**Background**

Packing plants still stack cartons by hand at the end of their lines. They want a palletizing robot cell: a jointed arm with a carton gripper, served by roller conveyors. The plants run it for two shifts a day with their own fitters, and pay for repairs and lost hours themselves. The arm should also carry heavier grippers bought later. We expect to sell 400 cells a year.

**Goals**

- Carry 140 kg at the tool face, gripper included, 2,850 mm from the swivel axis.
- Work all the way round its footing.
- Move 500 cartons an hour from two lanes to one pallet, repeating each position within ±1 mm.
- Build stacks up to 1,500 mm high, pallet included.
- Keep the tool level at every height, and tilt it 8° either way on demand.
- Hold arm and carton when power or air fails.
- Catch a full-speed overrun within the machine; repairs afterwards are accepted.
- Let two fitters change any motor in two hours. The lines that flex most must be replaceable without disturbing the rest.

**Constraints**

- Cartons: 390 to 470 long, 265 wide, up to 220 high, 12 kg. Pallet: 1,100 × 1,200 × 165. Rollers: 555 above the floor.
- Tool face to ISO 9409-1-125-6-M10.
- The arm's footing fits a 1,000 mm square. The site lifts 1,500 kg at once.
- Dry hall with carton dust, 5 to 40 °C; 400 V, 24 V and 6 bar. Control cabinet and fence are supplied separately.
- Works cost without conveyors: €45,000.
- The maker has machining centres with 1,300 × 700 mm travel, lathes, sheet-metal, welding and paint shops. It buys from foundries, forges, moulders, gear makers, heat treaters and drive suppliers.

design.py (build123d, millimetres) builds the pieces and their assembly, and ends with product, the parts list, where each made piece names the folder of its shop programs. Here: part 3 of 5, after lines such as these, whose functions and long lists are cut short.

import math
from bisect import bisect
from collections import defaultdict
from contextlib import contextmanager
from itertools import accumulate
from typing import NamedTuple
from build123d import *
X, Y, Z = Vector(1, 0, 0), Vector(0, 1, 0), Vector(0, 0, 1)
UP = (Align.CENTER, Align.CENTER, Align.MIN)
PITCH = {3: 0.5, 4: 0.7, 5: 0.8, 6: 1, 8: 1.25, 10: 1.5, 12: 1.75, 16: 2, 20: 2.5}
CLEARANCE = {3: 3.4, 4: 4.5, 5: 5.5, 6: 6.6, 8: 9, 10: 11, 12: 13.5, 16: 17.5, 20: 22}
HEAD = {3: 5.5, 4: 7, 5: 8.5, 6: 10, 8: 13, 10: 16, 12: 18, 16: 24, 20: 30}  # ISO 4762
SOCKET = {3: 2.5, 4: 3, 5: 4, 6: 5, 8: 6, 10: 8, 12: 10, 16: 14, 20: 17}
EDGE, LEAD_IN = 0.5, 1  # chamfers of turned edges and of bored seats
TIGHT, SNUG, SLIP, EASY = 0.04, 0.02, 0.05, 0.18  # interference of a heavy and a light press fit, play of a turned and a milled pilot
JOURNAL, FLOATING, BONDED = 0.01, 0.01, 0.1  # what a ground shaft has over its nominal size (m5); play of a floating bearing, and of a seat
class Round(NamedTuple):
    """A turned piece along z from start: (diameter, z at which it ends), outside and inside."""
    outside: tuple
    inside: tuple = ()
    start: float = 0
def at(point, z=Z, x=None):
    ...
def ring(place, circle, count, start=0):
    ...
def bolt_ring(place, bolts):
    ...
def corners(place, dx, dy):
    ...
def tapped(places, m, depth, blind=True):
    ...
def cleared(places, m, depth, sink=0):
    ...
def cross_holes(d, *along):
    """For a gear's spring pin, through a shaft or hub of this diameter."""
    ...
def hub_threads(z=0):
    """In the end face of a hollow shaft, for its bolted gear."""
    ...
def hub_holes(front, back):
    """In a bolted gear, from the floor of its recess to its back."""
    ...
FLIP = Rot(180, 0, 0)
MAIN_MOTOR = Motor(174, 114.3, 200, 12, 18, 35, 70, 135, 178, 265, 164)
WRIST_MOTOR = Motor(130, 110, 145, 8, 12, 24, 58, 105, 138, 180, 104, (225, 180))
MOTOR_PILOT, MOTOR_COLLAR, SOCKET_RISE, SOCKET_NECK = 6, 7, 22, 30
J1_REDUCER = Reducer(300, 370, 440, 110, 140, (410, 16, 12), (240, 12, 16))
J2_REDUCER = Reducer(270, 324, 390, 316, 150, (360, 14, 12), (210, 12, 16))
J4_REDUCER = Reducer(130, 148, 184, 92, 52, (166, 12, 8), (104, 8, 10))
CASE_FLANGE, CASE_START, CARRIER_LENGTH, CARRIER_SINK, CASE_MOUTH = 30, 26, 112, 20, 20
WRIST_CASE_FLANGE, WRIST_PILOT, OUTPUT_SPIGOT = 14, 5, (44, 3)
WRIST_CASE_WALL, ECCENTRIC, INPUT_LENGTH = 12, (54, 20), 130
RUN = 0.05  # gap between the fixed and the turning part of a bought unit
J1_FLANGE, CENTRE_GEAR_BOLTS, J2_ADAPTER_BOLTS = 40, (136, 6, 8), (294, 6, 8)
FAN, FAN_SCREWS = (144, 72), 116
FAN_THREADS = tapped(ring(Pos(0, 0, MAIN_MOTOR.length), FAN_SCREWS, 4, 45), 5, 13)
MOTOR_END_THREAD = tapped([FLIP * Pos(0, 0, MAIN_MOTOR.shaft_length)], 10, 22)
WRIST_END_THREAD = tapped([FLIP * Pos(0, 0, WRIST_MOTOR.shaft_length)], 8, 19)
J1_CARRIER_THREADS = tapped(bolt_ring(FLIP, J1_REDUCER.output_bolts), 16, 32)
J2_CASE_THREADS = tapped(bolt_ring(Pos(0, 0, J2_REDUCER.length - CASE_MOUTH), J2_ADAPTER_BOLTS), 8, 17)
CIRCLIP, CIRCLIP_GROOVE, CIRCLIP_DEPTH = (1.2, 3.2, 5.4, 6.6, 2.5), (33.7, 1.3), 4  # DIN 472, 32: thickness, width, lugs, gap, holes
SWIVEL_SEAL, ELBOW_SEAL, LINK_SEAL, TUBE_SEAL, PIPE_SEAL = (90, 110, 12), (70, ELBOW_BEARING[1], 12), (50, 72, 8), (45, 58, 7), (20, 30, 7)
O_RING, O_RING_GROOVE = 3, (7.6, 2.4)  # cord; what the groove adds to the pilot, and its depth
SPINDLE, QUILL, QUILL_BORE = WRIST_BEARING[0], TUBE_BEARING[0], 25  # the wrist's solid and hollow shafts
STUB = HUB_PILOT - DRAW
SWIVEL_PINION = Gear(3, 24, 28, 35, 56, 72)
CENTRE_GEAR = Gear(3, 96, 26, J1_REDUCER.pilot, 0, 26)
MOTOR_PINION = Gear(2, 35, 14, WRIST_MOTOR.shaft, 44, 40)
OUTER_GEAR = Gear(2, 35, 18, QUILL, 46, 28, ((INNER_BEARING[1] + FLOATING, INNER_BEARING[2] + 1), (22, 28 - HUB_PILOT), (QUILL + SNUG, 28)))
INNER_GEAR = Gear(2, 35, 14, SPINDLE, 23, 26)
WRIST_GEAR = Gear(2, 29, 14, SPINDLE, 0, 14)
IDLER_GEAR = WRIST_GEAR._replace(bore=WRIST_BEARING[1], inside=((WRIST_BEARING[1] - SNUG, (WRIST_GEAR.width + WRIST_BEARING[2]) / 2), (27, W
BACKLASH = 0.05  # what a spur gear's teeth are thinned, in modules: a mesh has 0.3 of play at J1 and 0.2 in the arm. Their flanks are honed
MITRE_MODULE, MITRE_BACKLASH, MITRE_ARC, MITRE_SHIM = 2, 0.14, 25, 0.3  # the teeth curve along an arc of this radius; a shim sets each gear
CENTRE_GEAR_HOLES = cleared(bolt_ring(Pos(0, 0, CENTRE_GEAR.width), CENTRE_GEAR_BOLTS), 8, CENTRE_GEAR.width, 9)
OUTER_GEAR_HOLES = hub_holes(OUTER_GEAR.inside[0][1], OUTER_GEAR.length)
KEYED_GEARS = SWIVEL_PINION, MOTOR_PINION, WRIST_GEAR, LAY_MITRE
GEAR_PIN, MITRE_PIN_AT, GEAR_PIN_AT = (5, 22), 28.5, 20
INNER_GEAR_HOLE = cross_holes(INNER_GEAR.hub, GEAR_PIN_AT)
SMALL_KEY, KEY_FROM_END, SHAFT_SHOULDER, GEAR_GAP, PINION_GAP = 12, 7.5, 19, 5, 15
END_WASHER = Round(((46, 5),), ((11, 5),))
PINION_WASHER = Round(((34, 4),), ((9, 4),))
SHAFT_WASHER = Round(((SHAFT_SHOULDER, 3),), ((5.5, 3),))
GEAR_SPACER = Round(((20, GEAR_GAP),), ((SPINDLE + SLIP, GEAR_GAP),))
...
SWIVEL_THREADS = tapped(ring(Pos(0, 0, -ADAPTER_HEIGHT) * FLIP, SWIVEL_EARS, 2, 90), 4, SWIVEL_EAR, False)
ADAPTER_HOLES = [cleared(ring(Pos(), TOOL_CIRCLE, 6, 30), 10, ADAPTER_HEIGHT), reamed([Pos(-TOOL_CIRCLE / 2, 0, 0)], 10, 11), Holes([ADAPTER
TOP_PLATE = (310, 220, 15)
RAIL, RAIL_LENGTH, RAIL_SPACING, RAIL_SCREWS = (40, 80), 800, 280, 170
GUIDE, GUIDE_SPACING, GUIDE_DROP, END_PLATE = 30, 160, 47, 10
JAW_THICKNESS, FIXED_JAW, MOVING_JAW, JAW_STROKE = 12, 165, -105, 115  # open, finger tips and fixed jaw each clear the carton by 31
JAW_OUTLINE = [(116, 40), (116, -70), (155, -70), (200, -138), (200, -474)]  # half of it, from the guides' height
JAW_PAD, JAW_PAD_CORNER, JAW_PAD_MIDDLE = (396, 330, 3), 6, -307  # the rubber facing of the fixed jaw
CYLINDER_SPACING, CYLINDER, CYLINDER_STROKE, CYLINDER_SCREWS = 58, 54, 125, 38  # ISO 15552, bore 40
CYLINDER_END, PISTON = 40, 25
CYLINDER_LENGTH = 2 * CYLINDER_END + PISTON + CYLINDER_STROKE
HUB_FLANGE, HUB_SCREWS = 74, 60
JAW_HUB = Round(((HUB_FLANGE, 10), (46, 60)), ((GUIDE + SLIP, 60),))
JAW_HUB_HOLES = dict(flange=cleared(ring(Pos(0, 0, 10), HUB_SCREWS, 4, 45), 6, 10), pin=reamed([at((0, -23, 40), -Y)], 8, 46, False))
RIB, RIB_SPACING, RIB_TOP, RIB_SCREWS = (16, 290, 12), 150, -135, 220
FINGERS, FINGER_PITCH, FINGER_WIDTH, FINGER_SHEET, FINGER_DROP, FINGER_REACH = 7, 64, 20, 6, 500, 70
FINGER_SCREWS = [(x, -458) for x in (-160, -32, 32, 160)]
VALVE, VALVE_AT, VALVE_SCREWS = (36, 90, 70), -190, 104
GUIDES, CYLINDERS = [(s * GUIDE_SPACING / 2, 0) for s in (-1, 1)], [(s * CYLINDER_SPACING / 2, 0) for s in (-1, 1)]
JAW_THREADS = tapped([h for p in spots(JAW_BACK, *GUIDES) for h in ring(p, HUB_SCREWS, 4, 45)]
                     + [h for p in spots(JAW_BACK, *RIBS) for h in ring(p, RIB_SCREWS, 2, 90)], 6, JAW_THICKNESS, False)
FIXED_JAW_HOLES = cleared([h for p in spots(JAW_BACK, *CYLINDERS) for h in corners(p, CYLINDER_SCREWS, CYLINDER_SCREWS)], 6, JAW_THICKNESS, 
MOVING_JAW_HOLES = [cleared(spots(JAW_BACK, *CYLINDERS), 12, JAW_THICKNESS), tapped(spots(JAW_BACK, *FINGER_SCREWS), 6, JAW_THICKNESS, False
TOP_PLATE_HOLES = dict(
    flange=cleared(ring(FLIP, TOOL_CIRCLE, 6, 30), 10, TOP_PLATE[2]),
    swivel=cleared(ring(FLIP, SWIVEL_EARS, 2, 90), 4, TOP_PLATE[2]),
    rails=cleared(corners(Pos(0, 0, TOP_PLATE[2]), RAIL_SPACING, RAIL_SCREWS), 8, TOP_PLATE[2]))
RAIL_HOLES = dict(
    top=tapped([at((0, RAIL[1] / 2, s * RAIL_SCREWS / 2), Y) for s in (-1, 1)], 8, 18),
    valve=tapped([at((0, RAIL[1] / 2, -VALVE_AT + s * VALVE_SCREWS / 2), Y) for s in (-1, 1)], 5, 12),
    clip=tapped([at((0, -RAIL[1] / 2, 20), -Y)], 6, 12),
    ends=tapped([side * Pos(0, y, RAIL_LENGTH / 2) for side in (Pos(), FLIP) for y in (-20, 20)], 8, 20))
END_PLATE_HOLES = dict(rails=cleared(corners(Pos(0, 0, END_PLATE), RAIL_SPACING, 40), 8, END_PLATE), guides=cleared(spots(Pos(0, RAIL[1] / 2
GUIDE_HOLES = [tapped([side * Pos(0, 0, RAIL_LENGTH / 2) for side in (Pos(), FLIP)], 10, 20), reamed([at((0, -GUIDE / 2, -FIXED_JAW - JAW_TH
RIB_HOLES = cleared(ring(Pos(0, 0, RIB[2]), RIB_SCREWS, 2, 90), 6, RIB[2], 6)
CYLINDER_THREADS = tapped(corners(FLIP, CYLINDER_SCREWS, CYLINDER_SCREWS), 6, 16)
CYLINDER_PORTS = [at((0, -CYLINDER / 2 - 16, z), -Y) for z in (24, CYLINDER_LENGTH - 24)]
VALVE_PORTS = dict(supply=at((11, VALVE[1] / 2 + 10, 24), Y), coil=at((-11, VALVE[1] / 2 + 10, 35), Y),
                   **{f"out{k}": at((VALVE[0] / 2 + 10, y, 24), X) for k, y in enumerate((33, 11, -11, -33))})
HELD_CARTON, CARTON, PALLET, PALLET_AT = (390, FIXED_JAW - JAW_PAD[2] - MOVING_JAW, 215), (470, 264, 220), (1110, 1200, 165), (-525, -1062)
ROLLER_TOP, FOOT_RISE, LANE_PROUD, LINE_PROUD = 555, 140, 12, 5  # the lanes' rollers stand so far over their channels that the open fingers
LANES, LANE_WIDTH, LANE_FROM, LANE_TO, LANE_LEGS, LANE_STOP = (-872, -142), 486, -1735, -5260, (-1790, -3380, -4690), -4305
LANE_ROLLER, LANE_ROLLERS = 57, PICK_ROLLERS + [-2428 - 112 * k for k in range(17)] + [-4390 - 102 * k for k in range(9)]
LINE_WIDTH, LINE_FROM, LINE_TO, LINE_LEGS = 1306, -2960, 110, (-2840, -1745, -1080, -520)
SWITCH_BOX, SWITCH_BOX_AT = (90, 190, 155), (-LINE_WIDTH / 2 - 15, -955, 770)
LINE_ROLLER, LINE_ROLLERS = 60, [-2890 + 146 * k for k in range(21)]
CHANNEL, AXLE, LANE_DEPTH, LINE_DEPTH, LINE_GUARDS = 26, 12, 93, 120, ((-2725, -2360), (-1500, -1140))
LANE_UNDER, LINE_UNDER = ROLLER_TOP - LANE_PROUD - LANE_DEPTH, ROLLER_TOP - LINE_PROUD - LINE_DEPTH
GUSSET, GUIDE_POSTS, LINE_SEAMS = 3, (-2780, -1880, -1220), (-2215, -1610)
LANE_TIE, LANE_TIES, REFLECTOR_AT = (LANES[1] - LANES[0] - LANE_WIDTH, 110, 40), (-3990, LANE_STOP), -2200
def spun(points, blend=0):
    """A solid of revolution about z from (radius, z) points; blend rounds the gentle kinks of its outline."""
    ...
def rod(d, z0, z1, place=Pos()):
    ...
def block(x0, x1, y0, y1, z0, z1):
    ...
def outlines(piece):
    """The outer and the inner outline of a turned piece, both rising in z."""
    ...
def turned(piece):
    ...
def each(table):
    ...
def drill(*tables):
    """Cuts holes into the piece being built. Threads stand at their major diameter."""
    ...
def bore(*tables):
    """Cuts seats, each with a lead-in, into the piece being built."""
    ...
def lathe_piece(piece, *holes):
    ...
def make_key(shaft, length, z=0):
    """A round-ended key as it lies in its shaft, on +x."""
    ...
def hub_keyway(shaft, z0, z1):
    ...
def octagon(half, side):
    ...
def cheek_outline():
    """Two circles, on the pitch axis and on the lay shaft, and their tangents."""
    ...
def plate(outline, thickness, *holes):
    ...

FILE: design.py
def cut_round(places, d):
    with Locations(*places):
        Circle(d / 2, mode=Mode.SUBTRACT)


PANEL_FRONT = Pos(0, 0, PANEL_THICKNESS)
PANEL_HOLES = dict(
    sockets=tapped([h for port in (POWER_PORT, SIGNAL_PORT) for h in corners(PANEL_FRONT * Pos(*port.spot), *port.screws)], 4, PANEL_THICKNESS, False),
    earth=tapped([Pos(*PLATE_EARTH) * FLIP], 6, PANEL_THICKNESS, False),
    battery=tapped(corners(PANEL_FRONT * Pos(*BATTERY_PORT), *BATTERY_SCREWS), 4, PANEL_THICKNESS, False),
    board=tapped(corners(Pos(*BATTERY_PORT) * FLIP, *BOARD_SCREWS), 3, PANEL_THICKNESS, False))


def connector_plate_outline():
    with BuildSketch() as outline:
        RectangleRounded(*PANEL_SIZE, 8)
        for port in (POWER_PORT, SIGNAL_PORT):
            with Locations(port.spot):
                RectangleRounded(*port.cutout, 2, mode=Mode.SUBTRACT)
        cut_round(PANEL_SCREWS, CLEARANCE[6])
        cut_round([AIR_PORT, Pos(*BATTERY_PORT) * Pos(*BATTERY_LEAD)], AIR_THREAD + 0.5)
    return outline.sketch


def make_connector_plate():
    return plate(connector_plate_outline(), PANEL_THICKNESS, PANEL_HOLES)


def make_junction_board():
    with BuildPart() as board:
        with BuildSketch():
            Rectangle(*BOARD[:2])
            cut_round(corners(Pos(), *BOARD_SCREWS), 3.2)
        extrude(amount=BOARD[2])
    return board.part


def folded(flat, sheet):
    """A blank that is folded up square along the x axis, with an inner radius of 1.5 x its thickness. What lies at -y stays flat."""
    radius, half = 1.5 * sheet, bend_allowance(sheet) / 2
    with BuildPart() as part:
        extrude(flat.face().split(Plane.XZ.offset(half)), sheet, dir=Z)
        upright = Pos(0, radius + sheet - half, radius + sheet) * Rot(90, 0, 0) * Pos(0, -half, 0)
        for leg in (flat & Face.make_rect(2000, 1000, Plane((0, half + 500, 0)))).faces():
            extrude(upright * leg, sheet, dir=-Y)
        for strip in (flat & Face.make_rect(2000, half)).faces():
            box = strip.bounding_box()
            with BuildSketch(Plane.YZ.offset(box.min.X)), Locations((-half, radius + sheet)):
                Circle(radius + sheet)
                Circle(radius, mode=Mode.SUBTRACT)
                Rectangle(50, 50, align=(Align.MIN, Align.MAX), mode=Mode.INTERSECT)
            extrude(amount=box.size.X)
    return part.part


def bend_allowance(sheet):
    return math.pi / 2 * (1.5 + 0.43) * sheet


def up_the_leg(height, sheet):
    """Where a height over a folded piece's underside lies in its blank."""
    return height - 2.5 * sheet + bend_allowance(sheet) / 2


def leg_back(sheet):
    """The y of a folded piece's outer upright face."""
    return 2.5 * sheet - bend_allowance(sheet) / 2


def clip_reach(d):
    """From a clip's screw to the axis of its bundle."""
    return Pos(d / 2 + CLIP_WALL + 8, 0, d / 2 + CLIP_WALL)


TRUNK_REACH = clip_reach(TRUNK_CLIP).position
BRACKET_LINE = TRUNK_REACH.Z + leg_back(BRACKET_SHEET)
BRACKET_CLIP = at((TRUNK_REACH.X, leg_back(BRACKET_SHEET), BRACKET_HEIGHT - BRACKET_ARM / 2), Y, -X)


def harness_bracket_blank():
    x, top = -BRACKET_PAD[0], up_the_leg(BRACKET_HEIGHT, BRACKET_SHEET)
    left, right, heel = x - BRACKET_WIDTH / 2, x + BRACKET_WIDTH / 2, BRACKET_LINE - BRACKET_PAD[1] - 15
    with BuildSketch() as blank:
        Polygon((left, heel), (right, heel), (right, top), (TRUNK_REACH.X - 14, top), (TRUNK_REACH.X - 14, top - BRACKET_ARM), (left, top - BRACKET_ARM - 30), align=None)
        fillet(blank.vertices(), 6)
        cut_round([(-p.position.X, BRACKET_LINE - p.position.Y) for p in TURRET_HOLES["bracket"].places], CLEARANCE[8])
        cut_round([(TRUNK_REACH.X, top - BRACKET_ARM / 2)], CLEARANCE[6])
    return blank.sketch


def make_harness_bracket():
    return folded(harness_bracket_blank(), BRACKET_SHEET)


HOSE_BRACKET_PORTS = [at((-x, leg_back(HOSE_BRACKET_SHEET), y), Y) for x, y in HOSE_PORTS]


def hose_bracket_blank():
    front, back = HOSE_BRACKET[0][0], HOSE_BRACKET[-1][0]
    with BuildSketch() as blank:
        Polygon((-front, -HOSE_BRACKET_FOOT), *[(-x, up_the_leg(y, HOSE_BRACKET_SHEET)) for x, y in HOSE_BRACKET], (-back, -HOSE_BRACKET_FOOT), align=None)
        fillet(blank.vertices(), 4)
        cut_round([(-x, z - HOSE_BRACKET_PLANE) for x, z in BRACKET_SCREWS], CLEARANCE[6])
        cut_round([(-x, up_the_leg(y, HOSE_BRACKET_SHEET)) for x, y in HOSE_PORTS], AIR_THREAD + 0.5)
    return blank.sketch


def make_hose_bracket():
    return folded(hose_bracket_blank(), HOSE_BRACKET_SHEET)


def make_hose_frame():
    with BuildPart() as frame:
        with BuildLine() as path:
            FilletPolyline(*MAST, radius=MAST_BEND)
        with BuildSketch(Plane(MAST[0], z_dir=Y)):
            Circle(MAST_ROD / 2)
        sweep(path=path.wire())
    return frame.part


def make_wrist_pipe():
    with BuildPart() as pipe:
        with BuildLine() as path:
            FilletPolyline(*PIPE_LINE, radius=PIPE_BEND)
        with BuildSketch(Plane(PIPE_LINE[0], z_dir=X)):
            Circle(PIPE[0] / 2)
            Circle(PIPE[0] / 2 - PIPE[1], mode=Mode.SUBTRACT)
        sweep(path=path.wire())
        with Locations(PIPE_LINE[-1]):
            Box(PIPE_NOTCH[0], 2 * PIPE_NOTCH[1], 2 * PIPE[0], mode=Mode.SUBTRACT)
    return pipe.part

def stop_lever_outline():
    """Its pivot at the origin, the finger toward -x."""
    sin, cos = math.sin(LEVER_TAPER), math.cos(LEVER_TAPER)
    with BuildSketch() as outline:
        Polygon(*[(x - r * sin, side * r * cos) for x, r, side in ((0, LEVER_HUB, 1), (-LEVER_LENGTH, LEVER_TIP, 1), (-LEVER_LENGTH, LEVER_TIP, -1), (0, LEVER_HUB, -1))], align=None)
        with Locations((-LEVER_LENGTH, 0)):
            Circle(LEVER_TIP)
        Circle(LEVER_HUB)
        Circle((PIN_JOURNAL + LEVER_PLAY) / 2, mode=Mode.SUBTRACT)
    return outline.sketch


def make_stop_lever():
    return plate(stop_lever_outline(), LEVER_THICKNESS)


def shoulder_ring_outline():
    with BuildSketch() as outline:
        Circle(NEAR_RING / 2)
        Circle(SHOULDER_RING_BORE / 2, mode=Mode.SUBTRACT)
    return outline.sketch


def make_shoulder_ring():
    return plate(shoulder_ring_outline(), SHOULDER_RING_THICKNESS, SHOULDER_RING_HOLES, JACKING_THREADS)


def glide_ring_outline():
    with BuildSketch() as outline:
        Circle(GLIDE_RING[1] / 2)
        Circle(GLIDE_RING[0] / 2, mode=Mode.SUBTRACT)
    return outline.sketch


def make_glide_ring():
    return plate(glide_ring_outline(), GLIDE_RING[2])


def window_cover_outline():
    with BuildSketch() as outline:
        Circle(WINDOW_COVER / 2)
        cut_round(ring(Pos(), WINDOW_SCREWS, 4, 45), CLEARANCE[5])
    return outline.sketch


def make_window_cover():
    return plate(window_cover_outline(), PANEL_THICKNESS)


COVER_THREADS = tapped([Pos(*p) * FLIP for p in (COVER_CLIP, *COVER_GREASE)], 6, COVER_THICKNESS, False)
COVER_HOLES = cleared([Pos(x, y) * FLIP for x, y in COVER_SCREWS], 5, COVER_THICKNESS)


def make_gear_cover():
    return plate(cheek_outline(), COVER_THICKNESS, COVER_THREADS, COVER_HOLES)


def motor_plate_outline():
    with BuildSketch() as outline:
        RectangleRounded(*MOTOR_PLATE_SIZE)
        cut_round([(side * WRIST_MOTOR_OFFSET, 0) for side in (-1, 1)], MOTOR_PLATE_OPENING)
    return outline.sketch


def make_motor_plate():
    with BuildPart() as part:
        extrude(motor_plate_outline(), MOTOR_PLATE, dir=Z)
        bore(MOTOR_PLATE_SEATS)
        drill(MOTOR_PLATE_HOLES)
    return part.part


# ---------------------------------------------------------------- turned pieces and shafts

def make_cable_tube():
    return lathe_piece(CABLE_TUBE, CABLE_TUBE_HOLES)


def make_j2_adapter():
    return lathe_piece(J2_ADAPTER, J2_ADAPTER_HOLES)


def make_j3_adapter():
    return lathe_piece(J3_ADAPTER, J3_ADAPTER_HOLES)


def make_end_washer():
    return lathe_piece(END_WASHER)


def make_pinion_washer():
    return lathe_piece(PINION_WASHER)


def make_shaft_washer():
    return lathe_piece(SHAFT_WASHER)


def make_gear_spacer():
    return lathe_piece(GEAR_SPACER)


def make_pinion_spacer():
    with BuildPart() as spacer:
        add(turned(PINION_SPACER))
        add(hub_keyway(WRIST_MOTOR.shaft, 0, PINION_GAP), mode=Mode.SUBTRACT)
    return spacer.part


def make_stop_dog():
    return lathe_piece(STOP_DOG)


def make_stop_pin():
    return lathe_piece(STOP_PIN)


def make_crush_tube():
    return lathe_piece(CRUSH_TUBE, CRUSH_THREAD)


def make_stop_post():
    return lathe_piece(STOP_POST, STOP_POST_HOLES)


def make_elbow_shaft():
    return lathe_piece(ELBOW_SHAFT, ELBOW_SHAFT_HOLES)


def make_elbow_retainer():
    return lathe_piece(ELBOW_RETAINER, RETAINER_HOLES)


def make_elbow_spacer():
    return lathe_piece(ELBOW_SPACER)


def make_elbow_cap():
    return lathe_piece(ELBOW_CAP, ELBOW_CAP_HOLES)


def make_link_pin():
    return lathe_piece(LINK_PIN, LINK_PIN_HOLES)


def make_link_spacer():
    return lathe_piece(LINK_SPACER)


def make_link_sleeve():
    return lathe_piece(LINK_SLEEVE)


def make_nose_sleeve():
    return lathe_piece(NOSE_SLEEVE, NOSE_HOLES)


def make_wrist_cap():
    return lathe_piece(WRIST_CAP, WRIST_CAP_HOLES)


def make_idler_pin():
    return lathe_piece(IDLER_PIN, IDLER_THREAD)


def make_tool_flange():
    return lathe_piece(TOOL_FLANGE, TOOL_FLANGE_HOLES)


def keyed(shaft, places, holes):
    with BuildPart() as part:
        add(turned(shaft))
        add([make_key(SPINDLE, SMALL_KEY, z) for z in places], mode=Mode.SUBTRACT)
        drill(holes)
    return part.part


def make_outer_shaft_end():
    return lathe_piece(OUTER_END, hub_threads())


def make_centre_collar():
    return lathe_piece(CENTRE_COLLAR)


def make_inner_shaft():
    with BuildPart() as shaft:
        add(rod(INNER_SHAFT, INNER_FROM, INNER_TO))
        drill(INNER_PINS)
    return shaft.part


def make_cross_shaft():
    return keyed(CROSS_SHAFT, CROSS_KEYS, CROSS_HOLES)


def make_lay_shaft():
    return keyed(LAY_SHAFT, LAY_KEYS, LAY_THREADS)


def round_tube(size, length):
    with BuildPart() as tube:
        Cylinder(size[0] / 2, length, align=UP)
        Cylinder(size[0] / 2 - size[1], length, align=UP, mode=Mode.SUBTRACT)
    return tube.part


def make_outer_drive_tube():
    return round_tube((OUTER_TUBE, (OUTER_TUBE - QUILL_BORE) / 2), OUTER_TUBE_LENGTH)


# ---------------------------------------------------------------- gears

def half_tooth(module, teeth, radius, backlash):
    """Half the angle that a 20 degree involute tooth takes up at this radius."""
    pitch, pressure = module * teeth / 2, math.radians(20)
    rolled = math.acos(min(pitch * math.cos(pressure) / radius, 1))
    return (math.pi * module / 2 - backlash) / (2 * pitch) + math.tan(pressure) - pressure - math.tan(rolled) + rolled


def gear_blank(gear):
    tips = ((gear.module * (gear.teeth + 2), gear.width),)
    return Round(tips + ((gear.hub, gear.length),) * bool(gear.hub), gear.inside or ((gear.bore, gear.length),))


def spur_gear(gear, *holes):
    pitch = gear.module * gear.teeth / 2
    root, tip, step = pitch - 1.25 * gear.module, pitch + gear.module, 360 / gear.teeth
    point = lambda r, side: Vector(r, 0).rotate(Axis.Z, side * math.degrees(half_tooth(gear.module, gear.teeth, r, BACKLASH * gear.module)))
    tooth = [Edge.make_spline([point(root + (tip - root) * i / 5, side) for i in range(6)]) for side in (-1, 1)]
    tooth += [Edge.make_three_point_arc(point(tip, -1), (tip, 0), point(tip, 1)), Edge.make_line(point(root, 1), point(root, -1).rotate(Axis.Z, step))]
    with BuildPart() as wheel:
        extrude(Face(Wire([edge.rotate(Axis.Z, k * step) for k in range(gear.teeth) for edge in tooth])), gear.width, dir=Z)
        if gear.hub:
            add(spun([(0, 1), (gear.hub / 2, 1), *outlines(gear_blank(gear))[0][-2:], (0, gear.length)]))
        add([spun([(0, 0), *outlines(gear_blank(gear))[1], (0, gear.length)]), *([hub_keyway(gear.bore, 0, gear.length)] if gear in KEYED_GEARS else [])], mode=Mode.SUBTRACT)
        if holes:
            drill(*holes)
    return wheel.part


def make_swivel_pinion():
    return spur_gear(SWIVEL_PINION)


def make_centre_gear():
    return spur_gear(CENTRE_GEAR, CENTRE_GEAR_HOLES)


def make_motor_pinion():
    return spur_gear(MOTOR_PINION)


def make_outer_gear():
    return spur_gear(OUTER_GEAR, OUTER_GEAR_HOLES)


def make_inner_gear():
    return spur_gear(INNER_GEAR, INNER_GEAR_HOLE)


def make_wrist_gear():
    return spur_gear(WRIST_GEAR)


def make_idler_gear():
    return spur_gear(IDLER_GEAR)


def make_mitre_gear(gear):
    """Curved teeth without a mean spiral angle on a 45 degree cone, with the involute of the back cone."""
    module, cone = MITRE_MODULE, MITRE_MODULE * gear.teeth / math.sqrt(2)
    toe, back = 1 - gear.face / cone, gear.back - MITRE_SHIM
    heel = lambda rise: Vector(cone + rise, cone - rise) / math.sqrt(2)
    rises = [module * k for k in (-1.45, -0.8, -0.4, 0, 0.5, 1)]
    flank = lambda side: [Vector(heel(r).X, side * (cone + r) * half_tooth(module, gear.teeth * math.sqrt(2), cone + r, MITRE_BACKLASH), heel(r).Y) for r in rises]
    root, rim = heel(-1.3 * module), heel(-3 * module)
    bow = -gear.hand * math.degrees(gear.face ** 2 / (8 * MITRE_ARC) / heel(0).X)
    tooth = Solid.make_loft([Rot(0, 0, turn / s) * Wire.make_polygon([p * s for p in flank(1) + flank(-1)[::-1]]) for s, turn in ((toe + 0.01, bow), ((toe + 1) / 2, 0), (0.99, bow))])
    front, steps = root.Y * toe, (*gear.recess, (gear.bore + SNUG * (gear.bore == QUILL), back))
    inside = [(d / 2, z) for (d, end), start in zip(steps, (front, *(z for _, z in steps))) for z in (start, end)]
    with BuildPart() as wheel:
        add(spun([(root.X * toe, front), (root.X, root.Y), (rim.X, rim.Y), (gear.hub / 2, rim.Y), (gear.hub / 2, back - 1.5), (gear.bore / 2 + 2.5, back), *inside[::-1]]))
        add([Rot(0, 0, 360 * k / gear.teeth) * tooth for k in range(gear.teeth)])
        if gear in KEYED_GEARS:
            add(hub_keyway(gear.bore, 0, gear.back), mode=Mode.SUBTRACT)
        else:
            drill(hub_holes(front, gear.back) if gear.bore == QUILL else cross_holes(gear.hub, MITRE_PIN_AT))
    return wheel.part


# ---------------------------------------------------------------- gripper

def make_gripper_adapter():
    return lathe_piece(ADAPTER, ADAPTER_HOLES)


def make_jaw_hub():
    return lathe_piece(JAW_HUB, JAW_HUB_HOLES)


def top_plate_outline():
    with BuildSketch() as outline:
        RectangleRounded(*TOP_PLATE[:2], 10)
        Circle(SWIVEL_BODY / 2 + 0.5, mode=Mode.SUBTRACT)
    return outline.sketch


def make_top_plate():
    return plate(top_plate_outline(), TOP_PLATE[2], TOP_PLATE_HOLES)


def end_plate_outline():
    with BuildSketch() as outline:
        RectangleRounded(RAIL_SPACING + RAIL[0], RAIL[1], 4)
    return outline.sketch


def make_end_plate():
    return plate(end_plate_outline(), END_PLATE, END_PLATE_HOLES)


def rail_section():
    """The outline of a 40 x 80 profile with two T-slots in each wide side, and its hollow."""
    x, y = RAIL[0] / 2, RAIL[1] / 2
    slot = [(0, -4), (-4, -4), (-4, -10), (-7, -10), (-12, -5), (-12, 5), (-7, 10), (-4, 10), (-4, 4), (0, 4)]
    side = [(x - 2, -y), (x, 2 - y), *[(x + u, middle + v) for middle in (-y / 2, y / 2) for u, v in slot], (x, y - 2), (x - 2, y)]
    return side + [(-u, -v) for u, v in side], [(16, -6), (16, 6), (9, 6), (4, 11), (-4, 11), (-9, 6), (-16, 6), (-16, -6), (-9, -6), (-4, -11), (4, -11), (9, -6)]


def make_gripper_rail():
    outline, hollow = rail_section()
    with BuildPart() as rail:
        with BuildSketch():
            Polygon(*outline, align=None)
            Polygon(*hollow, align=None, mode=Mode.SUBTRACT)
        extrude(amount=RAIL_LENGTH / 2, both=True)
        drill(RAIL_HOLES)
    return rail.part


def make_guide_shaft():
    with BuildPart() as shaft:
        Cylinder(GUIDE / 2, RAIL_LENGTH)
        drill(GUIDE_HOLES)
    return shaft.part


def jaw_outline(collars=False):
    with BuildSketch() as outline:
        Polygon(*JAW_OUTLINE[::-1], *[(-x, y) for x, y in JAW_OUTLINE], align=None)
        fillet(outline.vertices(), 8)
        cut_round(GUIDES, GUIDE + 2)
        if collars:
            cut_round(CYLINDERS, 35.5)
    return outline.sketch


def make_fixed_jaw():
    return plate(jaw_outline(collars=True), JAW_THICKNESS, JAW_THREADS, FIXED_JAW_HOLES)


def make_moving_jaw():
    return plate(jaw_outline(), JAW_THICKNESS, JAW_THREADS, MOVING_JAW_HOLES)


def make_jaw_pad():
    with BuildPart() as pad:
        with BuildSketch():
            RectangleRounded(*JAW_PAD[:2], JAW_PAD_CORNER)
        extrude(amount=JAW_PAD[2])
    return pad.part


def make_jaw_rib():
    with BuildPart() as rib:
        Box(*RIB, align=UP)
        drill(RIB_HOLES)
    return rib.part


FINGER_LINE = FINGER_DROP - leg_back(FINGER_SHEET)


def finger_row_blank():
    screws = [(x, -y - FINGER_LINE) for x, y in FINGER_SCREWS]
    with BuildSketch() as blank:
        with Locations((0, screws[0][1])):
            Rectangle((FINGERS - 1) * FINGER_PITCH + FINGER_WIDTH, 30)
            with GridLocations(FINGER_PITCH, 0, FINGERS, 1):
                Rectangle(FINGER_WIDTH, up_the_leg(FINGER_REACH, FINGER_SHEET) - screws[0][1], align=(Align.CENTER, Align.MIN))
        fillet(blank.vertices(), 5)
        cut_round(screws, CLEARANCE[6])
    return blank.sketch


def make_finger_row():
    return folded(finger_row_blank(), FINGER_SHEET)


# ---------------------------------------------------------------- bought parts

def hexagon(flats, z0, z1):
    return Solid.extrude(Face(Wire.make_polygon([Vector(flats / math.sqrt(3), 0, z0).rotate(Axis.Z, 60 * k) for k in range(6)])), Z * (z1 - z0))


def make_screw(m, length):
    with BuildPart() as screw:
        r, head = m / 2, HEAD[m] / 2
        add(spun([(0, -length), (r - 0.5, -length), (r, 0.5 - length), (r, 0), (head, 0), (head, 0.9 * m), (head - 0.09 * m, m), (0, m)]))
        add(hexagon(SOCKET[m], 0.45 * m, m), mode=Mode.SUBTRACT)
    return screw.part


def make_access_plug():
    with BuildPart() as plug:
        add(spun([(0, -12), (4.5, -12), (6, -10.5), (6, 0), (0, 0)]))
        add(hexagon(6, -5, 0), mode=Mode.SUBTRACT)
    return plug.part


def make_nut(thread, flats, height):
    with BuildPart() as nut:
        add(hexagon(flats, 0, height))
        Cylinder(thread / 2, height, align=UP, mode=Mode.SUBTRACT)
    return nut.part


def make_clip_nut():
    with BuildPart() as nut:
        add([make_nut(6, 10, 5.2), spun([(3, 5.2), (4.7, 5.2), (4.7, 6.3), (4, 7), (3, 7)])])
    return nut.part


def make_lock_washer():
    return round_tube((11, 2.3), LOCK_WASHER)


def make_earth_stud():
    with BuildPart() as stud:
        add([hexagon(10, 0, EARTH_COLLAR), rod(6, -10, EARTH_COLLAR + 10)])
    return stud.part


def make_post_stud():
    return lathe_piece(Round(((BUFFER[2], POST_STUD),), (), -POST_STUD))


def make_dowel(d, length):
    return lathe_piece(Round(((d, length),)))


def make_pull_dowel():
    """A flat along it lets the air out of a blind hole."""
    with BuildPart() as pin:
        add(make_dowel(PULL_DOWEL[0] + JOURNAL, PULL_DOWEL[1]))
        split(bisect_by=Plane.YZ.offset(PULL_DOWEL[0] / 2 - 0.2), keep=Keep.BOTTOM)
        drill(PULL_THREAD)
    return pin.part


def make_diamond_pin():
    """Its upper half is relieved along the line to the round pin."""
    with BuildPart() as pin:
        add([make_dowel(16, 50), rod(16 + TIGHT, 2, RISER_FACE - 2)])
        with BuildSketch(Plane.XY.offset(RISER_FACE)):
            Circle(9)
            Polygon((-7, -7), (4, -4), (7, 7), (-4, 4), align=None, mode=Mode.SUBTRACT)
        extrude(amount=50, mode=Mode.SUBTRACT)
    return pin.part


def make_zero_plate():
    """As it lies round the turret's rim, on +x."""
    with BuildPart() as part:
        add(round_tube((TURRET_RIM + BONDED + 2 * ZERO_PLATE[2], ZERO_PLATE[2]), ZERO_PLATE[1]))
        add(block(0, TURRET_RIM, -ZERO_PLATE[0] / 2, ZERO_PLATE[0] / 2, 0, ZERO_PLATE[1]), mode=Mode.INTERSECT)
    return part.part


def make_throat_liner():
    (lip, wall, length), d = THROAT, CABLE_TUBE.inside[0][0]
    with BuildPart() as liner:
        add([rod(d - BONDED, -length, 0), rod(d + 2 * lip - wall, 0, lip)])
        Cylinder(d / 2 - wall, 2 * length, mode=Mode.SUBTRACT)
        fillet(liner.edges().group_by(Axis.Z)[-1].sort_by(SortBy.RADIUS)[0], lip)
    return liner.part


def make_standoff():
    with BuildPart() as standoff:
        add([hexagon(5.5, 0, BOARD_STANDOFF), rod(3, -PANEL_THICKNESS, 0)])
        add(rod(3, 3, BOARD_STANDOFF), mode=Mode.SUBTRACT)
    return standoff.part


def make_grease_nipple(neck=3):
    with BuildPart() as nipple:
        add([hexagon(7, 0, neck), spun([(0, -5.5), (3, -5.5), (3, neck), (2.2, neck + 2.5), (3.25, neck + 4.5), (2.2, neck + 7), (0, neck + 7)])])
    return nipple.part


def make_relief_plug():
    with BuildPart() as plug:
        add([hexagon(7, 0, 5), rod(6, -5.5, 7)])
    return plug.part


def make_clip(d):
    """A rubber-lined P-clip: its screw at the origin, the bundle along y."""
    axis = clip_reach(d).position
    with BuildPart() as clip:
        with BuildSketch(Plane.XZ):
            Polygon((-8, 0), (axis.X - 2, 0), (axis.X - 2, CLIP_TAB), (-8, CLIP_TAB), align=None)
            with Locations((axis.X, axis.Z)):
                Circle(d / 2 + CLIP_WALL - 0.2)
                Circle(d / 2, mode=Mode.SUBTRACT)
        extrude(amount=CLIP_WIDTH / 2, both=True)
        Cylinder(3.2, CLIP_TAB, align=UP, mode=Mode.SUBTRACT)
    return clip.part


def make_seal(size):
    """A lip seal, DIN 3760 A: its air side at z = 0."""
    r, room, w = size[0] / 2, (size[1] - size[0]) / 2, size[2]
    case = [(0.93, 0), (1, 0.1), (1, 0.9), (0.93, 1), (0.76, 1), (0.72, 0.95), (0.72, 0.28)]
    lip = [(0.3, 0.28), (0.25, 0.42), (0.4, 0.66), (0.3, 0.95), (0.23, 0.95), (0, 0.74), (0, 0.66), (0.205, 0.28), (0.22, 0)]
    return spun([(r + a * room, b * w) for a, b in case] + [(r + a * w, b * w) for a, b in lip])


def make_ball_ring(size, inner):
    """One ring of a ball bearing; the outer one holds the balls, which run in the inner one's groove."""
    r, rim, w = size[0] / 2, size[1] / 2, size[2]
    race = r + 0.32 * (rim - r) + (0 if inner else 0.02)
    track = [(race, 0), (race, 0.3 * w), (race - 0.8, 0.5 * w), (race, 0.7 * w), (race, w)]
    if inner:
        return spun([(r, 0), *track, (r, w)])
    shield = rim - 0.28 * (rim - r)
    return spun([(shield, 0), (rim, 0), (rim, w), (shield, w), (shield, w - 0.3), (race, w - 0.3), *track[-2:0:-1], (race, 0.3), (shield, 0.3)])


def make_cushioned_ring(size, cushion):
    with BuildPart() as cushioned:
        add([make_ball_ring(size, inner=False), make_flat_ring((size[1], cushion, size[2]))])
        chamfer(cushioned.edges().filter_by(GeomType.CIRCLE).sort_by(SortBy.RADIUS)[-2:], size[2] / 8)
    return cushioned.part


def make_flat_ring(size):
    return round_tube((size[1], (size[1] - size[0]) / 2), size[2])


def make_circlip():
    """As it lies in its groove, with its gap at -y."""
    (thickness, width, lug, gap, hole), r = CIRCLIP, CIRCLIP_GROOVE[0] / 2
    with BuildPart() as circlip:
        with BuildSketch():
            Circle(r)
            with Locations((0, -0.2 * width)):
                Circle(r - 0.8 * width, mode=Mode.SUBTRACT)
            with PolarLocations(r, 2, -115, 100):
                Rectangle(2 * lug, 3 * hole)
            Circle(r, mode=Mode.INTERSECT)
            Rectangle(gap, r, align=(Align.CENTER, Align.MAX), mode=Mode.SUBTRACT)
            with PolarLocations(r - lug + hole, 2, -115, 100):
                Circle(hole / 2, mode=Mode.SUBTRACT)
        extrude(amount=thickness)
    return circlip.part


def make_taper_ring(size, inner):
    """The cup of a tapered roller bearing, its back at z = 0, or the cone with its rollers."""
    r, rim, w, front, cup = size[0] / 2, size[1] / 2, size[2], size[2] - size[3], size[4]
    race, roller = (lambda z: r + 0.6 * (rim - r) + 0.25 * z), 0.2 * (rim - r)
    if not inner:
        return spun([(race(0), 0), (rim - 1, 0), (rim, 1), (rim, cup), (race(cup), cup)])
    lean, seat = math.atan(0.25), (lambda z: race(z) - 2 * roller + 0.3)
    place = Pos(race(0.45 * w) - roller / math.cos(lean) - 0.02, 0, 0.45 * w) * Rot(0, math.degrees(lean), 0)
    with BuildPart() as cone:
        add(spun([(r, front), (seat(front), front), (seat(0.86 * w), 0.86 * w), ((r + rim) / 2 + 1, 0.86 * w), ((r + rim) / 2 + 1, w), (r + 1, w), (r, w - 1)]))
        add([rod(2 * roller, -0.28 * w, 0.28 * w, Rot(0, 0, 18 * k) * place) for k in range(20)])
    return cone.part


def make_o_ring(motor):
    """As it lies under the motor's flange."""
    with BuildPart() as o_ring, Locations((0, 0, -O_RING_GROOVE[1] / 2)):
        Torus((motor.pilot + O_RING_GROOVE[0] / 2) / 2, O_RING / 2)
    return o_ring.part


def motor_sockets(motor):
    """The mouths of the angled power and encoder sockets."""
    elbows = Pos(motor.square / 2 + SOCKET_RISE, 0, (motor.stator_end + motor.brake_end) / 2), Pos(motor.cap / 2 + 14, 0, (motor.brake_end + motor.length) / 2)
    return [elbow * Rot(turn, 0, 0) * at((0, SOCKET_NECK, 0), Y) for elbow, turn in zip(elbows, motor.socket_turns)]


def motor_octagon(motor, z0, z1, less=0):
    half = motor.square / 2 - less
    return Solid.extrude(Face(Wire.make_polygon([(x, y, z0) for x, y in octagon(half, 0.4 * half)])), Z * (z1 - z0))


def angled_socket(mouth, foot, d, plug, depth):
    """A socket on a motor's side, turned across the motor, and the room for its plug."""
    p = (mouth * Pos(0, 0, -SOCKET_NECK)).position
    return [Solid.make_box(p.X + d / 2 - foot, d + 2, d + 2, Plane((foot, -d / 2 - 1, p.Z - d / 2 - 1))), rod(plug, -SOCKET_NECK, 0, mouth)], rod(plug - 3, -depth, 0, mouth)

def make_motor_stator(motor):
    with BuildPart() as stator:
        with BuildSketch():
            RectangleRounded(motor.square, motor.square, 0.12 * motor.square)
        extrude(amount=motor.flange)
        add([motor_octagon(motor, motor.flange, motor.stator_end, 1.5), rod(motor.pilot - SLIP, -MOTOR_PILOT, 0)])
        add([rod(motor.shaft + 5 + RUN, -MOTOR_PILOT, motor.stator_end), rod(0.55 * motor.square + 1, motor.flange + 6, motor.stator_end - 8)], mode=Mode.SUBTRACT)
        drill(cleared(ring(Pos(0, 0, motor.flange), motor.circle, 4, 45), motor.screw, motor.flange))
    return stator.part


def make_motor_rotor(motor):
    journal, disc = motor.shaft + 5, motor.stator_end + 10
    with BuildPart() as rotor:
        add(turned(Round(((motor.shaft - 0.01, -MOTOR_COLLAR), (journal, motor.flange + 6 + RUN), (0.55 * motor.square, motor.stator_end - 8 - RUN), (journal, disc),
                          (0.65 * motor.square, disc + 6), (12, motor.brake_end + 12), (50, motor.brake_end + 15)), (), -motor.shaft_length)))
        add(make_key(motor.shaft, motor.shaft_length - 14, -motor.shaft_length / 2 - 4))
        drill(MOTOR_END_THREAD if motor is MAIN_MOTOR else WRIST_END_THREAD)
    return rotor.part


def make_motor_brake(motor):
    socket, room = angled_socket(motor_sockets(motor)[0], motor.square / 2, 26, 23, 2)
    with BuildPart() as brake:
        add([motor_octagon(motor, motor.stator_end, motor.brake_end), *socket])
        add([rod(0.65 * motor.square + 4, motor.stator_end, motor.stator_end + 16.3), rod(14, motor.stator_end, motor.brake_end), room], mode=Mode.SUBTRACT)
    return brake.part


def make_motor_encoder(motor):
    socket, room = angled_socket(motor_sockets(motor)[1], motor.cap / 2 - 8, 15, 12, 2)
    r, z0, z1 = motor.cap / 2, motor.brake_end, motor.length
    with BuildPart() as encoder:
        add(spun([(0, z0), (r + 3, z0), (r + 3, z0 + 8), (r, z0 + 10), (r - 3, z1 - 12), (r - 13, z1), (0, z1)]))
        add(socket)
        add([rod(70, z0, z1 - 14), room], mode=Mode.SUBTRACT)
        if motor is MAIN_MOTOR:
            drill(FAN_THREADS)
    return encoder.part


def make_motor_fan():
    r, depth = FAN[0] / 2, FAN[1]
    with BuildPart() as fan:
        add(spun([(0, 0), (r, 0), (r, depth - 8), (r - 8, depth), (0, depth)]))
        with BuildSketch(Plane.XY.offset(depth)):
            for groove in (44, 34, 24):
                Circle(groove)
                Circle(groove - 5, mode=Mode.SUBTRACT)
        extrude(amount=-8, mode=Mode.SUBTRACT)
        with Locations((0, 0, 14)), PolarLocations(r, 4):
            Box(24, 50, 12, mode=Mode.SUBTRACT)
        drill(cleared(ring(Pos(0, 0, depth), FAN_SCREWS, 4, 45), 5, depth, depth - 14))
    return fan.part


def make_reducer_case(unit):
    back, middle = unit.length - CASE_FLANGE, unit.output + 24
    inside = ((unit.output + 2 * RUN, 45 - RUN), (middle + 2 * RUN, 85 + RUN), (unit.output + 2 * RUN, unit.length - CASE_MOUTH), (unit.pilot, unit.length))
    holes = [cleared(bolt_ring(Pos(0, 0, unit.length), unit.case_bolts), 12, CASE_FLANGE)] + [J2_CASE_THREADS] * (unit is J2_REDUCER)
    return lathe_piece(Round(((unit.body - EASY, back), (unit.flange, unit.length)), inside, CASE_START), holes)


def carrier_holes(unit):
    return cleared(bolt_ring(Pos(0, 0, CARRIER_LENGTH), unit.output_bolts), 16, CARRIER_LENGTH, CARRIER_SINK)


def make_reducer_carrier(unit, motor_face):
    inside = ((0, 5), (30, motor_face - INPUT_LENGTH - RUN), (36 + RUN, motor_face - 80), (54, CARRIER_LENGTH))
    return lathe_piece(Round(((unit.output - EASY, 45), (unit.output + 24, 85), (unit.output, CARRIER_LENGTH)), inside), carrier_holes(unit))


def make_reducer_input():
    with BuildPart() as gear:
        add(turned(Round(((36, -78), (52, -MOTOR_COLLAR)), ((11, -MAIN_MOTOR.shaft_length - 1), (MAIN_MOTOR.shaft, -MOTOR_COLLAR)), -INPUT_LENGTH)))
        add(hub_keyway(MAIN_MOTOR.shaft, -MAIN_MOTOR.shaft_length, 0), mode=Mode.SUBTRACT)
    return gear.part


def make_j1_case():
    unit, top = J1_REDUCER, TURRET_FACE - J1_FACE
    inside = ((unit.output + 2 * RUN, 50 - RUN), (unit.output + 30 + 2 * RUN, 105 + RUN), (unit.output + 2 * RUN, unit.length - 5), (116 + 2 * RUN, unit.length))
    return lathe_piece(Round(((unit.body, top - J1_FLANGE), (unit.flange, top), (unit.body - EASY, unit.length)), inside, 22), cleared(bolt_ring(Pos(0, 0, top), unit.case_bolts), 12, J1_FLANGE))


def make_j1_carrier():
    unit = J1_REDUCER
    inside = ((116 + 2 * RUN, 100 - RUN), (136 + 2 * RUN, 120 + RUN), (116 + 2 * RUN, unit.length - 6))
    return lathe_piece(Round(((unit.output - EASY, 50), (unit.output + 30, 105), (unit.output, unit.length - 6)), inside), J1_CARRIER_THREADS)


def make_j1_input():
    face = CENTRE_GEAR_FACE - J1_FACE
    return lathe_piece(Round(((116, 100), (136, 120), (116, 142), (160, face), (J1_REDUCER.pilot - 0.02, face + 10)), ((96, face + 10),), 80), J1_INPUT_THREADS)


def make_wrist_case(unit, face):
    ridge = unit.length - 19
    inside = ((70, face + STUB + 1), (46 + 2 * RUN, WRIST_CASE_WALL), (unit.output + 2 * RUN, ridge - RUN), (unit.output + 8 + 2 * RUN, ridge + 6 + RUN), (unit.output + 2 * RUN, unit.length - 8))
    return lathe_piece(Round(((unit.pilot - SLIP, 0), (unit.flange, WRIST_CASE_FLANGE), (unit.body, unit.length - 8)), inside, -WRIST_PILOT),
                       cleared(bolt_ring(Pos(0, 0, WRIST_CASE_FLANGE), unit.case_bolts), unit.case_bolts[2], WRIST_CASE_FLANGE))


def output_threads(unit):
    return tapped(bolt_ring(Pos(0, 0, unit.length), unit.output_bolts), unit.output_bolts[2], 2 * unit.output_bolts[2])


def make_wrist_output(unit):
    ridge, end = unit.length - 19, unit.length + OUTPUT_SPIGOT[1]
    return lathe_piece(Round(((unit.output, ridge), (unit.output + 8, ridge + 6), (unit.output, unit.length), (OUTPUT_SPIGOT[0] - SLIP, end)),
                             ((ECCENTRIC[0] + 2 * RUN, ECCENTRIC[1] + RUN), (PIPE_SEAL[1], end)), WRIST_CASE_WALL + 0.5), output_threads(unit), [J4_DOWELS] * (unit is J4_REDUCER))


def make_wrist_input(unit, face):
    """The hollow eccentric shaft of a wrist reducer, with the pilot and the threads for its mitre gear in this face."""
    end = unit.length - 8
    return lathe_piece(Round(((QUILL, face + STUB), (46, WRIST_CASE_WALL + RUN), ECCENTRIC, (PIPE_SEAL[1] - 2 * RUN, end)), ((22, end),), face), hub_threads(face))


def make_swivel_stator():
    """From the tool face: a collar with two dogs for the pipe's end, and under it, on two posts, the head with the inlets and the spindle."""
    with BuildPart() as stator:
        add(turned(Round(((20, -62), (26, -56), (20, SWIVEL_HEAD - 2), (34, SWIVEL_HEAD)), (), -72)))
        add([rod(5, SWIVEL_HEAD, 1, Pos(0, y)) for y in (-13.5, 13.5)])
        add(turned(Round(((34, 7),), ((PIPE[0] + COLLAR_PLAY, 7),), 1)))
        with BuildPart() as dogs:
            with Locations((0, 0, 1)), PolarLocations(PIPE[0] / 2, 2, 90):
                Box(2 * PIPE[1], PIPE_NOTCH[0] - COLLAR_PLAY, PIPE_NOTCH[1] - 1, align=UP)
            chamfer(dogs.edges().filter_by(Axis.Y).group_by(Axis.Z)[-1], EDGE)
    return stator.part


def make_swivel_rotor():
    top = SWIVEL_HEAD - 2.5
    with BuildPart() as rotor:
        with BuildSketch(Plane.XY.offset(-ADAPTER_HEIGHT)):
            SlotCenterToCenter(SWIVEL_EARS, 11, rotation=90)
            Circle(SWIVEL_BODY / 2 - 2, mode=Mode.SUBTRACT)
        extrude(amount=SWIVEL_EAR)
        add(turned(Round(((SWIVEL_BODY, top),), ((0, -73), (20 + 2 * RUN, -62 - RUN), (26 + 2 * RUN, -56 + RUN), (20 + 2 * RUN, top)), -76)))
        drill(SWIVEL_THREADS)
    return rotor.part


def make_panel_socket(port):
    with BuildPart() as socket:
        with BuildSketch():
            RectangleRounded(*port.flange, 5)
            cut_round(corners(Pos(), *port.screws), CLEARANCE[4])
        extrude(amount=4)
        with BuildSketch(Plane.XY.offset(-PANEL_THICKNESS - 2)):
            RectangleRounded(port.cutout[0] - 1, port.cutout[1] - 1, 4)
        extrude(amount=32)
        with BuildSketch(Plane.XY.offset(10)):
            RectangleRounded(port.cutout[0] - 7, port.cutout[1] - 7, 2)
        extrude(amount=20, mode=Mode.SUBTRACT)
    return socket.part


def make_battery_box():
    with BuildPart() as box:
        with BuildSketch():
            RectangleRounded(BATTERY_SCREWS[0] + 12, BATTERY_BOX[1], 6)
            cut_round(corners(Pos(), *BATTERY_SCREWS), CLEARANCE[4])
        extrude(amount=4)
        with BuildSketch():
            RectangleRounded(*BATTERY_BOX[:2], 8)
        extrude(amount=BATTERY_BOX[2])
        add(rod(AIR_THREAD - 1, -PANEL_THICKNESS - 2, 0, Pos(*BATTERY_LEAD)))
    return box.part


def make_air_union():
    with BuildPart() as union:
        add([hexagon(22, 0, 7), rod(AIR_THREAD, -AIR_SHANK, UNION_TOP)])
        Cylinder(2.5, 50, mode=Mode.SUBTRACT)
    return union.part


def make_feed_through():
    with BuildPart() as socket:
        add([hexagon(20, 0, 5), rod(AIR_THREAD, -11, 0), rod(12, -AIR_SHANK, UNION_TOP)])
    return socket.part


def make_cylinder_body():
    """Its rear face at z = 0, its ports toward -y."""
    with BuildPart() as barrel_:
        for z0, z1, side in ((0, 33, CYLINDER), (33, CYLINDER_LENGTH - 33, CYLINDER - 3), (CYLINDER_LENGTH - 33, CYLINDER_LENGTH, CYLINDER)):
            with BuildSketch(Plane.XY.offset(z0)):
                RectangleRounded(side, side, 5)
            extrude(amount=z1 - z0)
        add([rod(35, -4, CYLINDER_LENGTH + 21), *[rod(13, -18, 0, port) for port in CYLINDER_PORTS]])
        add([rod(40, CYLINDER_END, CYLINDER_LENGTH - CYLINDER_END), rod(16 + RUN, CYLINDER_END, CYLINDER_LENGTH + 21)], mode=Mode.SUBTRACT)
        drill(CYLINDER_THREADS)
    return barrel_.part


def make_cylinder_rod():
    """Its shoulder at z = 0."""
    piston = CYLINDER_LENGTH - CYLINDER_END - (FIXED_JAW - MOVING_JAW + JAW_STROKE)
    return lathe_piece(Round(((40 - RUN, piston), (16, 0), (12, 24)), (), piston - PISTON))


def make_linear_bush():
    return lathe_piece(Round(((HUB_FLANGE, 10), (45, 123)), ((GUIDE + 0.04, 123),)), JAW_HUB_HOLES["flange"])


def make_valve_block():
    with BuildPart() as valve:
        Box(VALVE[0], VALVE_SCREWS + 12, 6, align=UP)
        Box(VALVE[0], VALVE[1], 44, align=UP)
        with Locations((0, -12, 0)):
            Box(22, 56, VALVE[2], align=UP)
        add([rod(11, -12, 0, port) for port in VALVE_PORTS.values()])
        drill(cleared(ring(Pos(0, 0, 6), VALVE_SCREWS, 2, 90), 5, 6))
    return valve.part


def make_buffer(size):
    d, height, stud = size
    with BuildPart() as buffer:
        Cylinder(d / 2, height, align=UP)
        fillet(buffer.edges().sort_by(Axis.Z)[-1], d / 10)
        add(rod(stud, -BUFFER_STUD, 0))
    return buffer.part


# ---------------------------------------------------------------- the cell: load and bought conveyor modules

def make_carton(size):
    with BuildPart() as carton:
        Box(*size, align=UP)
        chamfer(carton.edges(), 4)
        with Locations((0, 0, size[2])):
            Box(size[0], 3, 4, mode=Mode.SUBTRACT)
    return carton.part


def make_pallet():
    with BuildPart() as pallet:
        with BuildSketch():
            RectangleRounded(*PALLET[:2], 50)
        extrude(amount=PALLET[2])
        for plane, across in ((Plane.XZ, PALLET[0]), (Plane.YZ, PALLET[1])):
            with BuildSketch(plane), Locations((0, PALLET[2] / 2)), GridLocations(0.43 * across, 0, 2, 1):
                RectangleRounded(300, 85, 18)
            extrude(amount=PALLET[1], both=True, mode=Mode.SUBTRACT)
    return pallet.part


def bolted_plate(half, outline, bolts, places):
    """Plates on a channel's outer face, with their bolts' heads. Points are along and up."""
    with BuildPart(mode=Mode.PRIVATE) as plates:
        with BuildSketch(Plane.YZ.offset(half)), Locations(*places):
            Polygon(*outline, align=None)
        extrude(amount=GUSSET)
        with BuildSketch(Plane.YZ.offset(half + GUSSET)), Locations(*places), Locations(*bolts):
            RegularPolygon(8, 6, major_radius=False)
        extrude(amount=6)
    return plates.part


def conveyor_bed(width, y0, y1, proud, depth, roller, rollers, legs):
    """Two channels along y with their axle holes, on gusseted legs with cross ties."""
    half, top = width / 2, ROLLER_TOP - proud
    with BuildPart(mode=Mode.PRIVATE) as bed:
        add(block(half - CHANNEL, half, y0, y1, top - depth, top))
        add(block(half - CHANNEL, half - 4, y0, y1, top - depth + 4, top - 4), mode=Mode.SUBTRACT)
        add([rod(AXLE, half - 5, half + 1, at((0, y, ROLLER_TOP - roller / 2), X)) for y in rollers], mode=Mode.SUBTRACT)
        add([block(half - 40, half, y - 35, y + 35, FOOT_RISE, top - depth) for y in legs])
        add(bolted_plate(half, [(-55, 55), (-55, -30), (-35, -110), (35, -110), (55, -30), (55, 55)], [(-35, 30), (35, 30), (0, -35), (0, -85)], [(y, top - depth) for y in legs]))
        add([block(0, half - 40, y - 20, y + 20, FOOT_RISE + 20, FOOT_RISE + 80) for y in legs])
        add([rod(16, FOOT_RISE, FOOT_RISE + 60, Pos(half - 22, y)) for y in legs], mode=Mode.SUBTRACT)
        mirror(about=Plane.YZ)
    return bed.part


def make_carton_conveyor():
    half, under = LANE_WIDTH / 2, LANE_UNDER
    with BuildPart() as frame:
        add(conveyor_bed(LANE_WIDTH, LANE_TO, LANE_FROM, LANE_PROUD, LANE_DEPTH, LANE_ROLLER, LANE_ROLLERS, LANE_LEGS))
        add([block(-half, half, LANE_STOP - 100, LANE_STOP + 90, under - 30, under), block(-half, half, -2200, -2050, under - 6, under)])
        add(block(4 - half, half - 4, LANE_TO, LANE_FROM - 500, under + 2, under + 6))
    return frame.part


def make_pallet_conveyor():
    """Along y, the side away from the robot at +x: bed, pallet guides, chain guards, the switch box's post and the end post."""
    half, under = LINE_WIDTH / 2, LINE_UNDER
    with BuildPart() as frame:
        add(conveyor_bed(LINE_WIDTH, LINE_FROM, LINE_TO, LINE_PROUD, LINE_DEPTH, LINE_ROLLER, LINE_ROLLERS, LINE_LEGS))
        add([block(side * (half - 42), side * (half - 22), LINE_FROM, -1150, ROLLER_TOP + 38, ROLLER_TOP + 62) for side in (-1, 1)]
            + [block(side * (half - 26), side * half, y - 20, y + 20, ROLLER_TOP - 6, ROLLER_TOP + 75) for side in (-1, 1) for y in GUIDE_POSTS])
        brackets = bolted_plate(half, [(-40, 10), (40, 10), (40, LINE_DEPTH), (20, LINE_DEPTH + 30), (-20, LINE_DEPTH + 30), (-40, LINE_DEPTH)],
                                [(y, z) for y in (-22, 22) for z in (68, 104)], [(y, under) for y in GUIDE_POSTS])
        add([brackets, brackets.mirror(Plane.YZ)])
        add([block(side * (half - 2), side * half, y - 2, y + 2, under, under + LINE_DEPTH) for side in (-1, 1) for y in LINE_SEAMS], mode=Mode.SUBTRACT)
        add([b for y0, y1 in LINE_GUARDS for b in (block(half, half - 30, y0, y1, FOOT_RISE - 20, under), block(half - 30, -half, y0 + 60, y1 - 60, 214, 220),
                                                   block(6 - half, -half, y0 + 60, y1 - 60, 214, under))])
        add([block(half, half - 20, y0 + 4, y1 - 4, FOOT_RISE - 16, under - 4) for y0, y1 in LINE_GUARDS], mode=Mode.SUBTRACT)
        add([block(4 - half, -36 - half, -1040, -1000, under, SWITCH_BOX_AT[2]), block(half, half + 60, LINE_FROM, LINE_FROM + 60, FOOT_RISE, 900)])
        add(rod(16, FOOT_RISE, FOOT_RISE + 60, Pos(half + 30, LINE_FROM + 30)), mode=Mode.SUBTRACT)
    return frame.part


def make_lane_tie():
    with BuildPart() as tie:
        Box(*LANE_TIE, align=UP)
        with Locations((0, 0, GUSSET)):
            Box(LANE_TIE[0] - 2 * GUSSET, *LANE_TIE[1:], align=UP, mode=Mode.SUBTRACT)
    return tie.part


def make_reflector_post():
    """A rod in a clamp on the channel's face, x = 0, for the light barrier's reflector."""
    with BuildPart() as post:
        add(block(-20, 0, -15, 15, 25, 65))
        add(rod(12, -145, 190, Pos(-10, 0)))
        add(block(-6, 0, -18, 18, 135, 185))
    return post.part


def make_roller(d, width):
    face = width / 2 - CHANNEL - 3
    return spun([(0, -width / 2), (AXLE / 2, -width / 2), (AXLE / 2, -face), (d / 2, -face), (d / 2, face), (AXLE / 2, face), (AXLE / 2, width / 2), (0, width / 2)])


def make_conveyor_foot():
    return spun([(0, 0), (45, 0), (45, 6), (14, 24), (8, 26), (8, FOOT_RISE + 60), (0, FOOT_RISE + 60)])


def make_conveyor_drive():
    with BuildPart() as drive:
        Box(170, 190, 180, align=UP)
        fillet(drive.edges().filter_by(Axis.X), 20)
        add([rod(160, 85, 360, at((0, 0, 95), X)), block(170, 270, -115, -70, 55, 135)])
    return drive.part


def make_switch_box():
    with BuildPart() as box:
        Box(*SWITCH_BOX, align=UP)
        fillet(box.edges().filter_by(Axis.X), 6)
    return box.part


def make_carton_stop():
    with BuildPart() as stop:
        Box(240, 70, LANE_DEPTH - 5, align=UP)
        with Locations((0, 0, LANE_DEPTH - 5)):
            Box(170, 40, 40, mode=Mode.SUBTRACT)
    return stop.part


# ---------------------------------------------------------------- pieces, as made or bought

YELLOW, BLACK, GREY, BLUE_GREY = "#f5cf1c paint", "#2c3438 paint", "#a5a3ae paint", "#9aa3c0 paint"
PIECES = {}


def threads(*tables):
    return [{"male": False, "d": h.d, "pitch": PITCH[h.d], "from": p.position, "to": (p * Pos(0, 0, -h.depth)).position}
            for table in tables for h in each(table) if h.kind == "tap" for p in h.places]


def thread(male, d, z0, z1, pitch=None):
    return {"male": male, "d": d, "pitch": pitch or PITCH[d], "from": [0, 0, z0], "to": [0, 0, z1]}


def made(name, material, finish, *holes):
    PIECES[name] = {"folder": name.lower().replace(" ", "_"), "material": material, "finish": finish, "threads": threads(*holes)}


def bought(name, sold_as, material, finish, grams, **more):
    PIECES[name] = {"bought": sold_as, "material": material, "finish": finish, "grams": grams, **more}


S235, S355, ALLOY, GEAR_STEEL, SHAFTING = "mild steel S235", "structural steel S355", "alloy steel 42CrMo4", "case-hardening steel 16MnCr5", "hardened shaft steel"
DUCTILE, A356, ALU, BALL_STEEL = "ductile iron", "aluminium A356", "aluminium 6061-T6", "bearing steel 100Cr6"

made("Riser foot", S235, GREY)
made("Riser post", S235, GREY)
made("Riser tie", S235, GREY)
made("Post cap", S235, GREY, POST_CAP_HOLES)
made("Riser top", S235, GREY)
made("Glide ring", "acetal (POM)", "black plastic")
made("Base", DUCTILE, BLACK, BASE_HOLES)
made("Connector plate", S235, BLACK, PANEL_HOLES)
made("Junction board", "FR4", "green plastic")
made("Cable tube", S355, "blackened steel")
made("Centre gear", GEAR_STEEL, "steel")
made("Swivel pinion", GEAR_STEEL, "steel")
made("End washer", "steel C45", "blackened steel")
made("Stop dog", ALLOY, "blackened steel")
made("Stop lever", "wear steel 450 HB", "blackened steel")
made("Stop pin", ALLOY, "blackened steel")
made("Crush tube", S355, "blackened steel", CRUSH_THREAD)
made("Stop post", "steel C45", "blackened steel", STOP_POST_HOLES)
made("Turret", DUCTILE, YELLOW, TURRET_HOLES, TURRET_EYES, GREASE_OUTLET)
made("Harness bracket", S235, BLACK)
made("J2 adapter", S355, "blackened steel", J2_ADAPTER_HOLES)
made("Shoulder ring", S235, YELLOW, JACKING_THREADS)
made("J3 adapter", S355, YELLOW, J3_ADAPTER_HOLES)
made("Lower arm", DUCTILE, YELLOW, ARM_HOLES)
made("Window cover", S235, YELLOW)
made("Crank", DUCTILE, YELLOW, CRANK_HOLES)
made("Rear link", DUCTILE, YELLOW, LINK_HOLES)
made("Link pin", ALLOY, "steel", LINK_PIN_HOLES)
made("Link spacer", ALLOY, "ground steel")
made("Link sleeve", ALLOY, "blackened steel")
made("Elbow housing", DUCTILE, YELLOW, ELBOW_HOLES)
made("Elbow shaft", ALLOY, "steel", ELBOW_SHAFT_HOLES)
made("Elbow retainer", "steel C45", "blackened steel")
made("Elbow spacer", ALLOY, "blackened steel")
made("Elbow cap", "steel C45", "black paint")
made("Motor plate", ALU, YELLOW, MOTOR_PLATE_HOLES)
made("Motor pinion", GEAR_STEEL, "steel")
made("Pinion spacer", "steel C45", "blackened steel")
made("Pinion washer", "steel C45", "blackened steel")
made("Outer gear", GEAR_STEEL, "steel")
made("Inner gear", GEAR_STEEL, "steel")
made("Forearm", A356, YELLOW, FOREARM_HOLES)
made("Outer drive tube", S355, "steel")
made("Outer shaft end", ALLOY, "ground steel", hub_threads())
made("Centre collar", "steel C45", "steel")
made("Inner shaft", ALLOY, "ground steel")
made("Shaft washer", "steel C45", "blackened steel")
made("Gear spacer", "steel C45", "blackened steel")
made("Nose sleeve", ALU, YELLOW)
made("Wrist housing", A356, YELLOW, WRIST_HOLES)
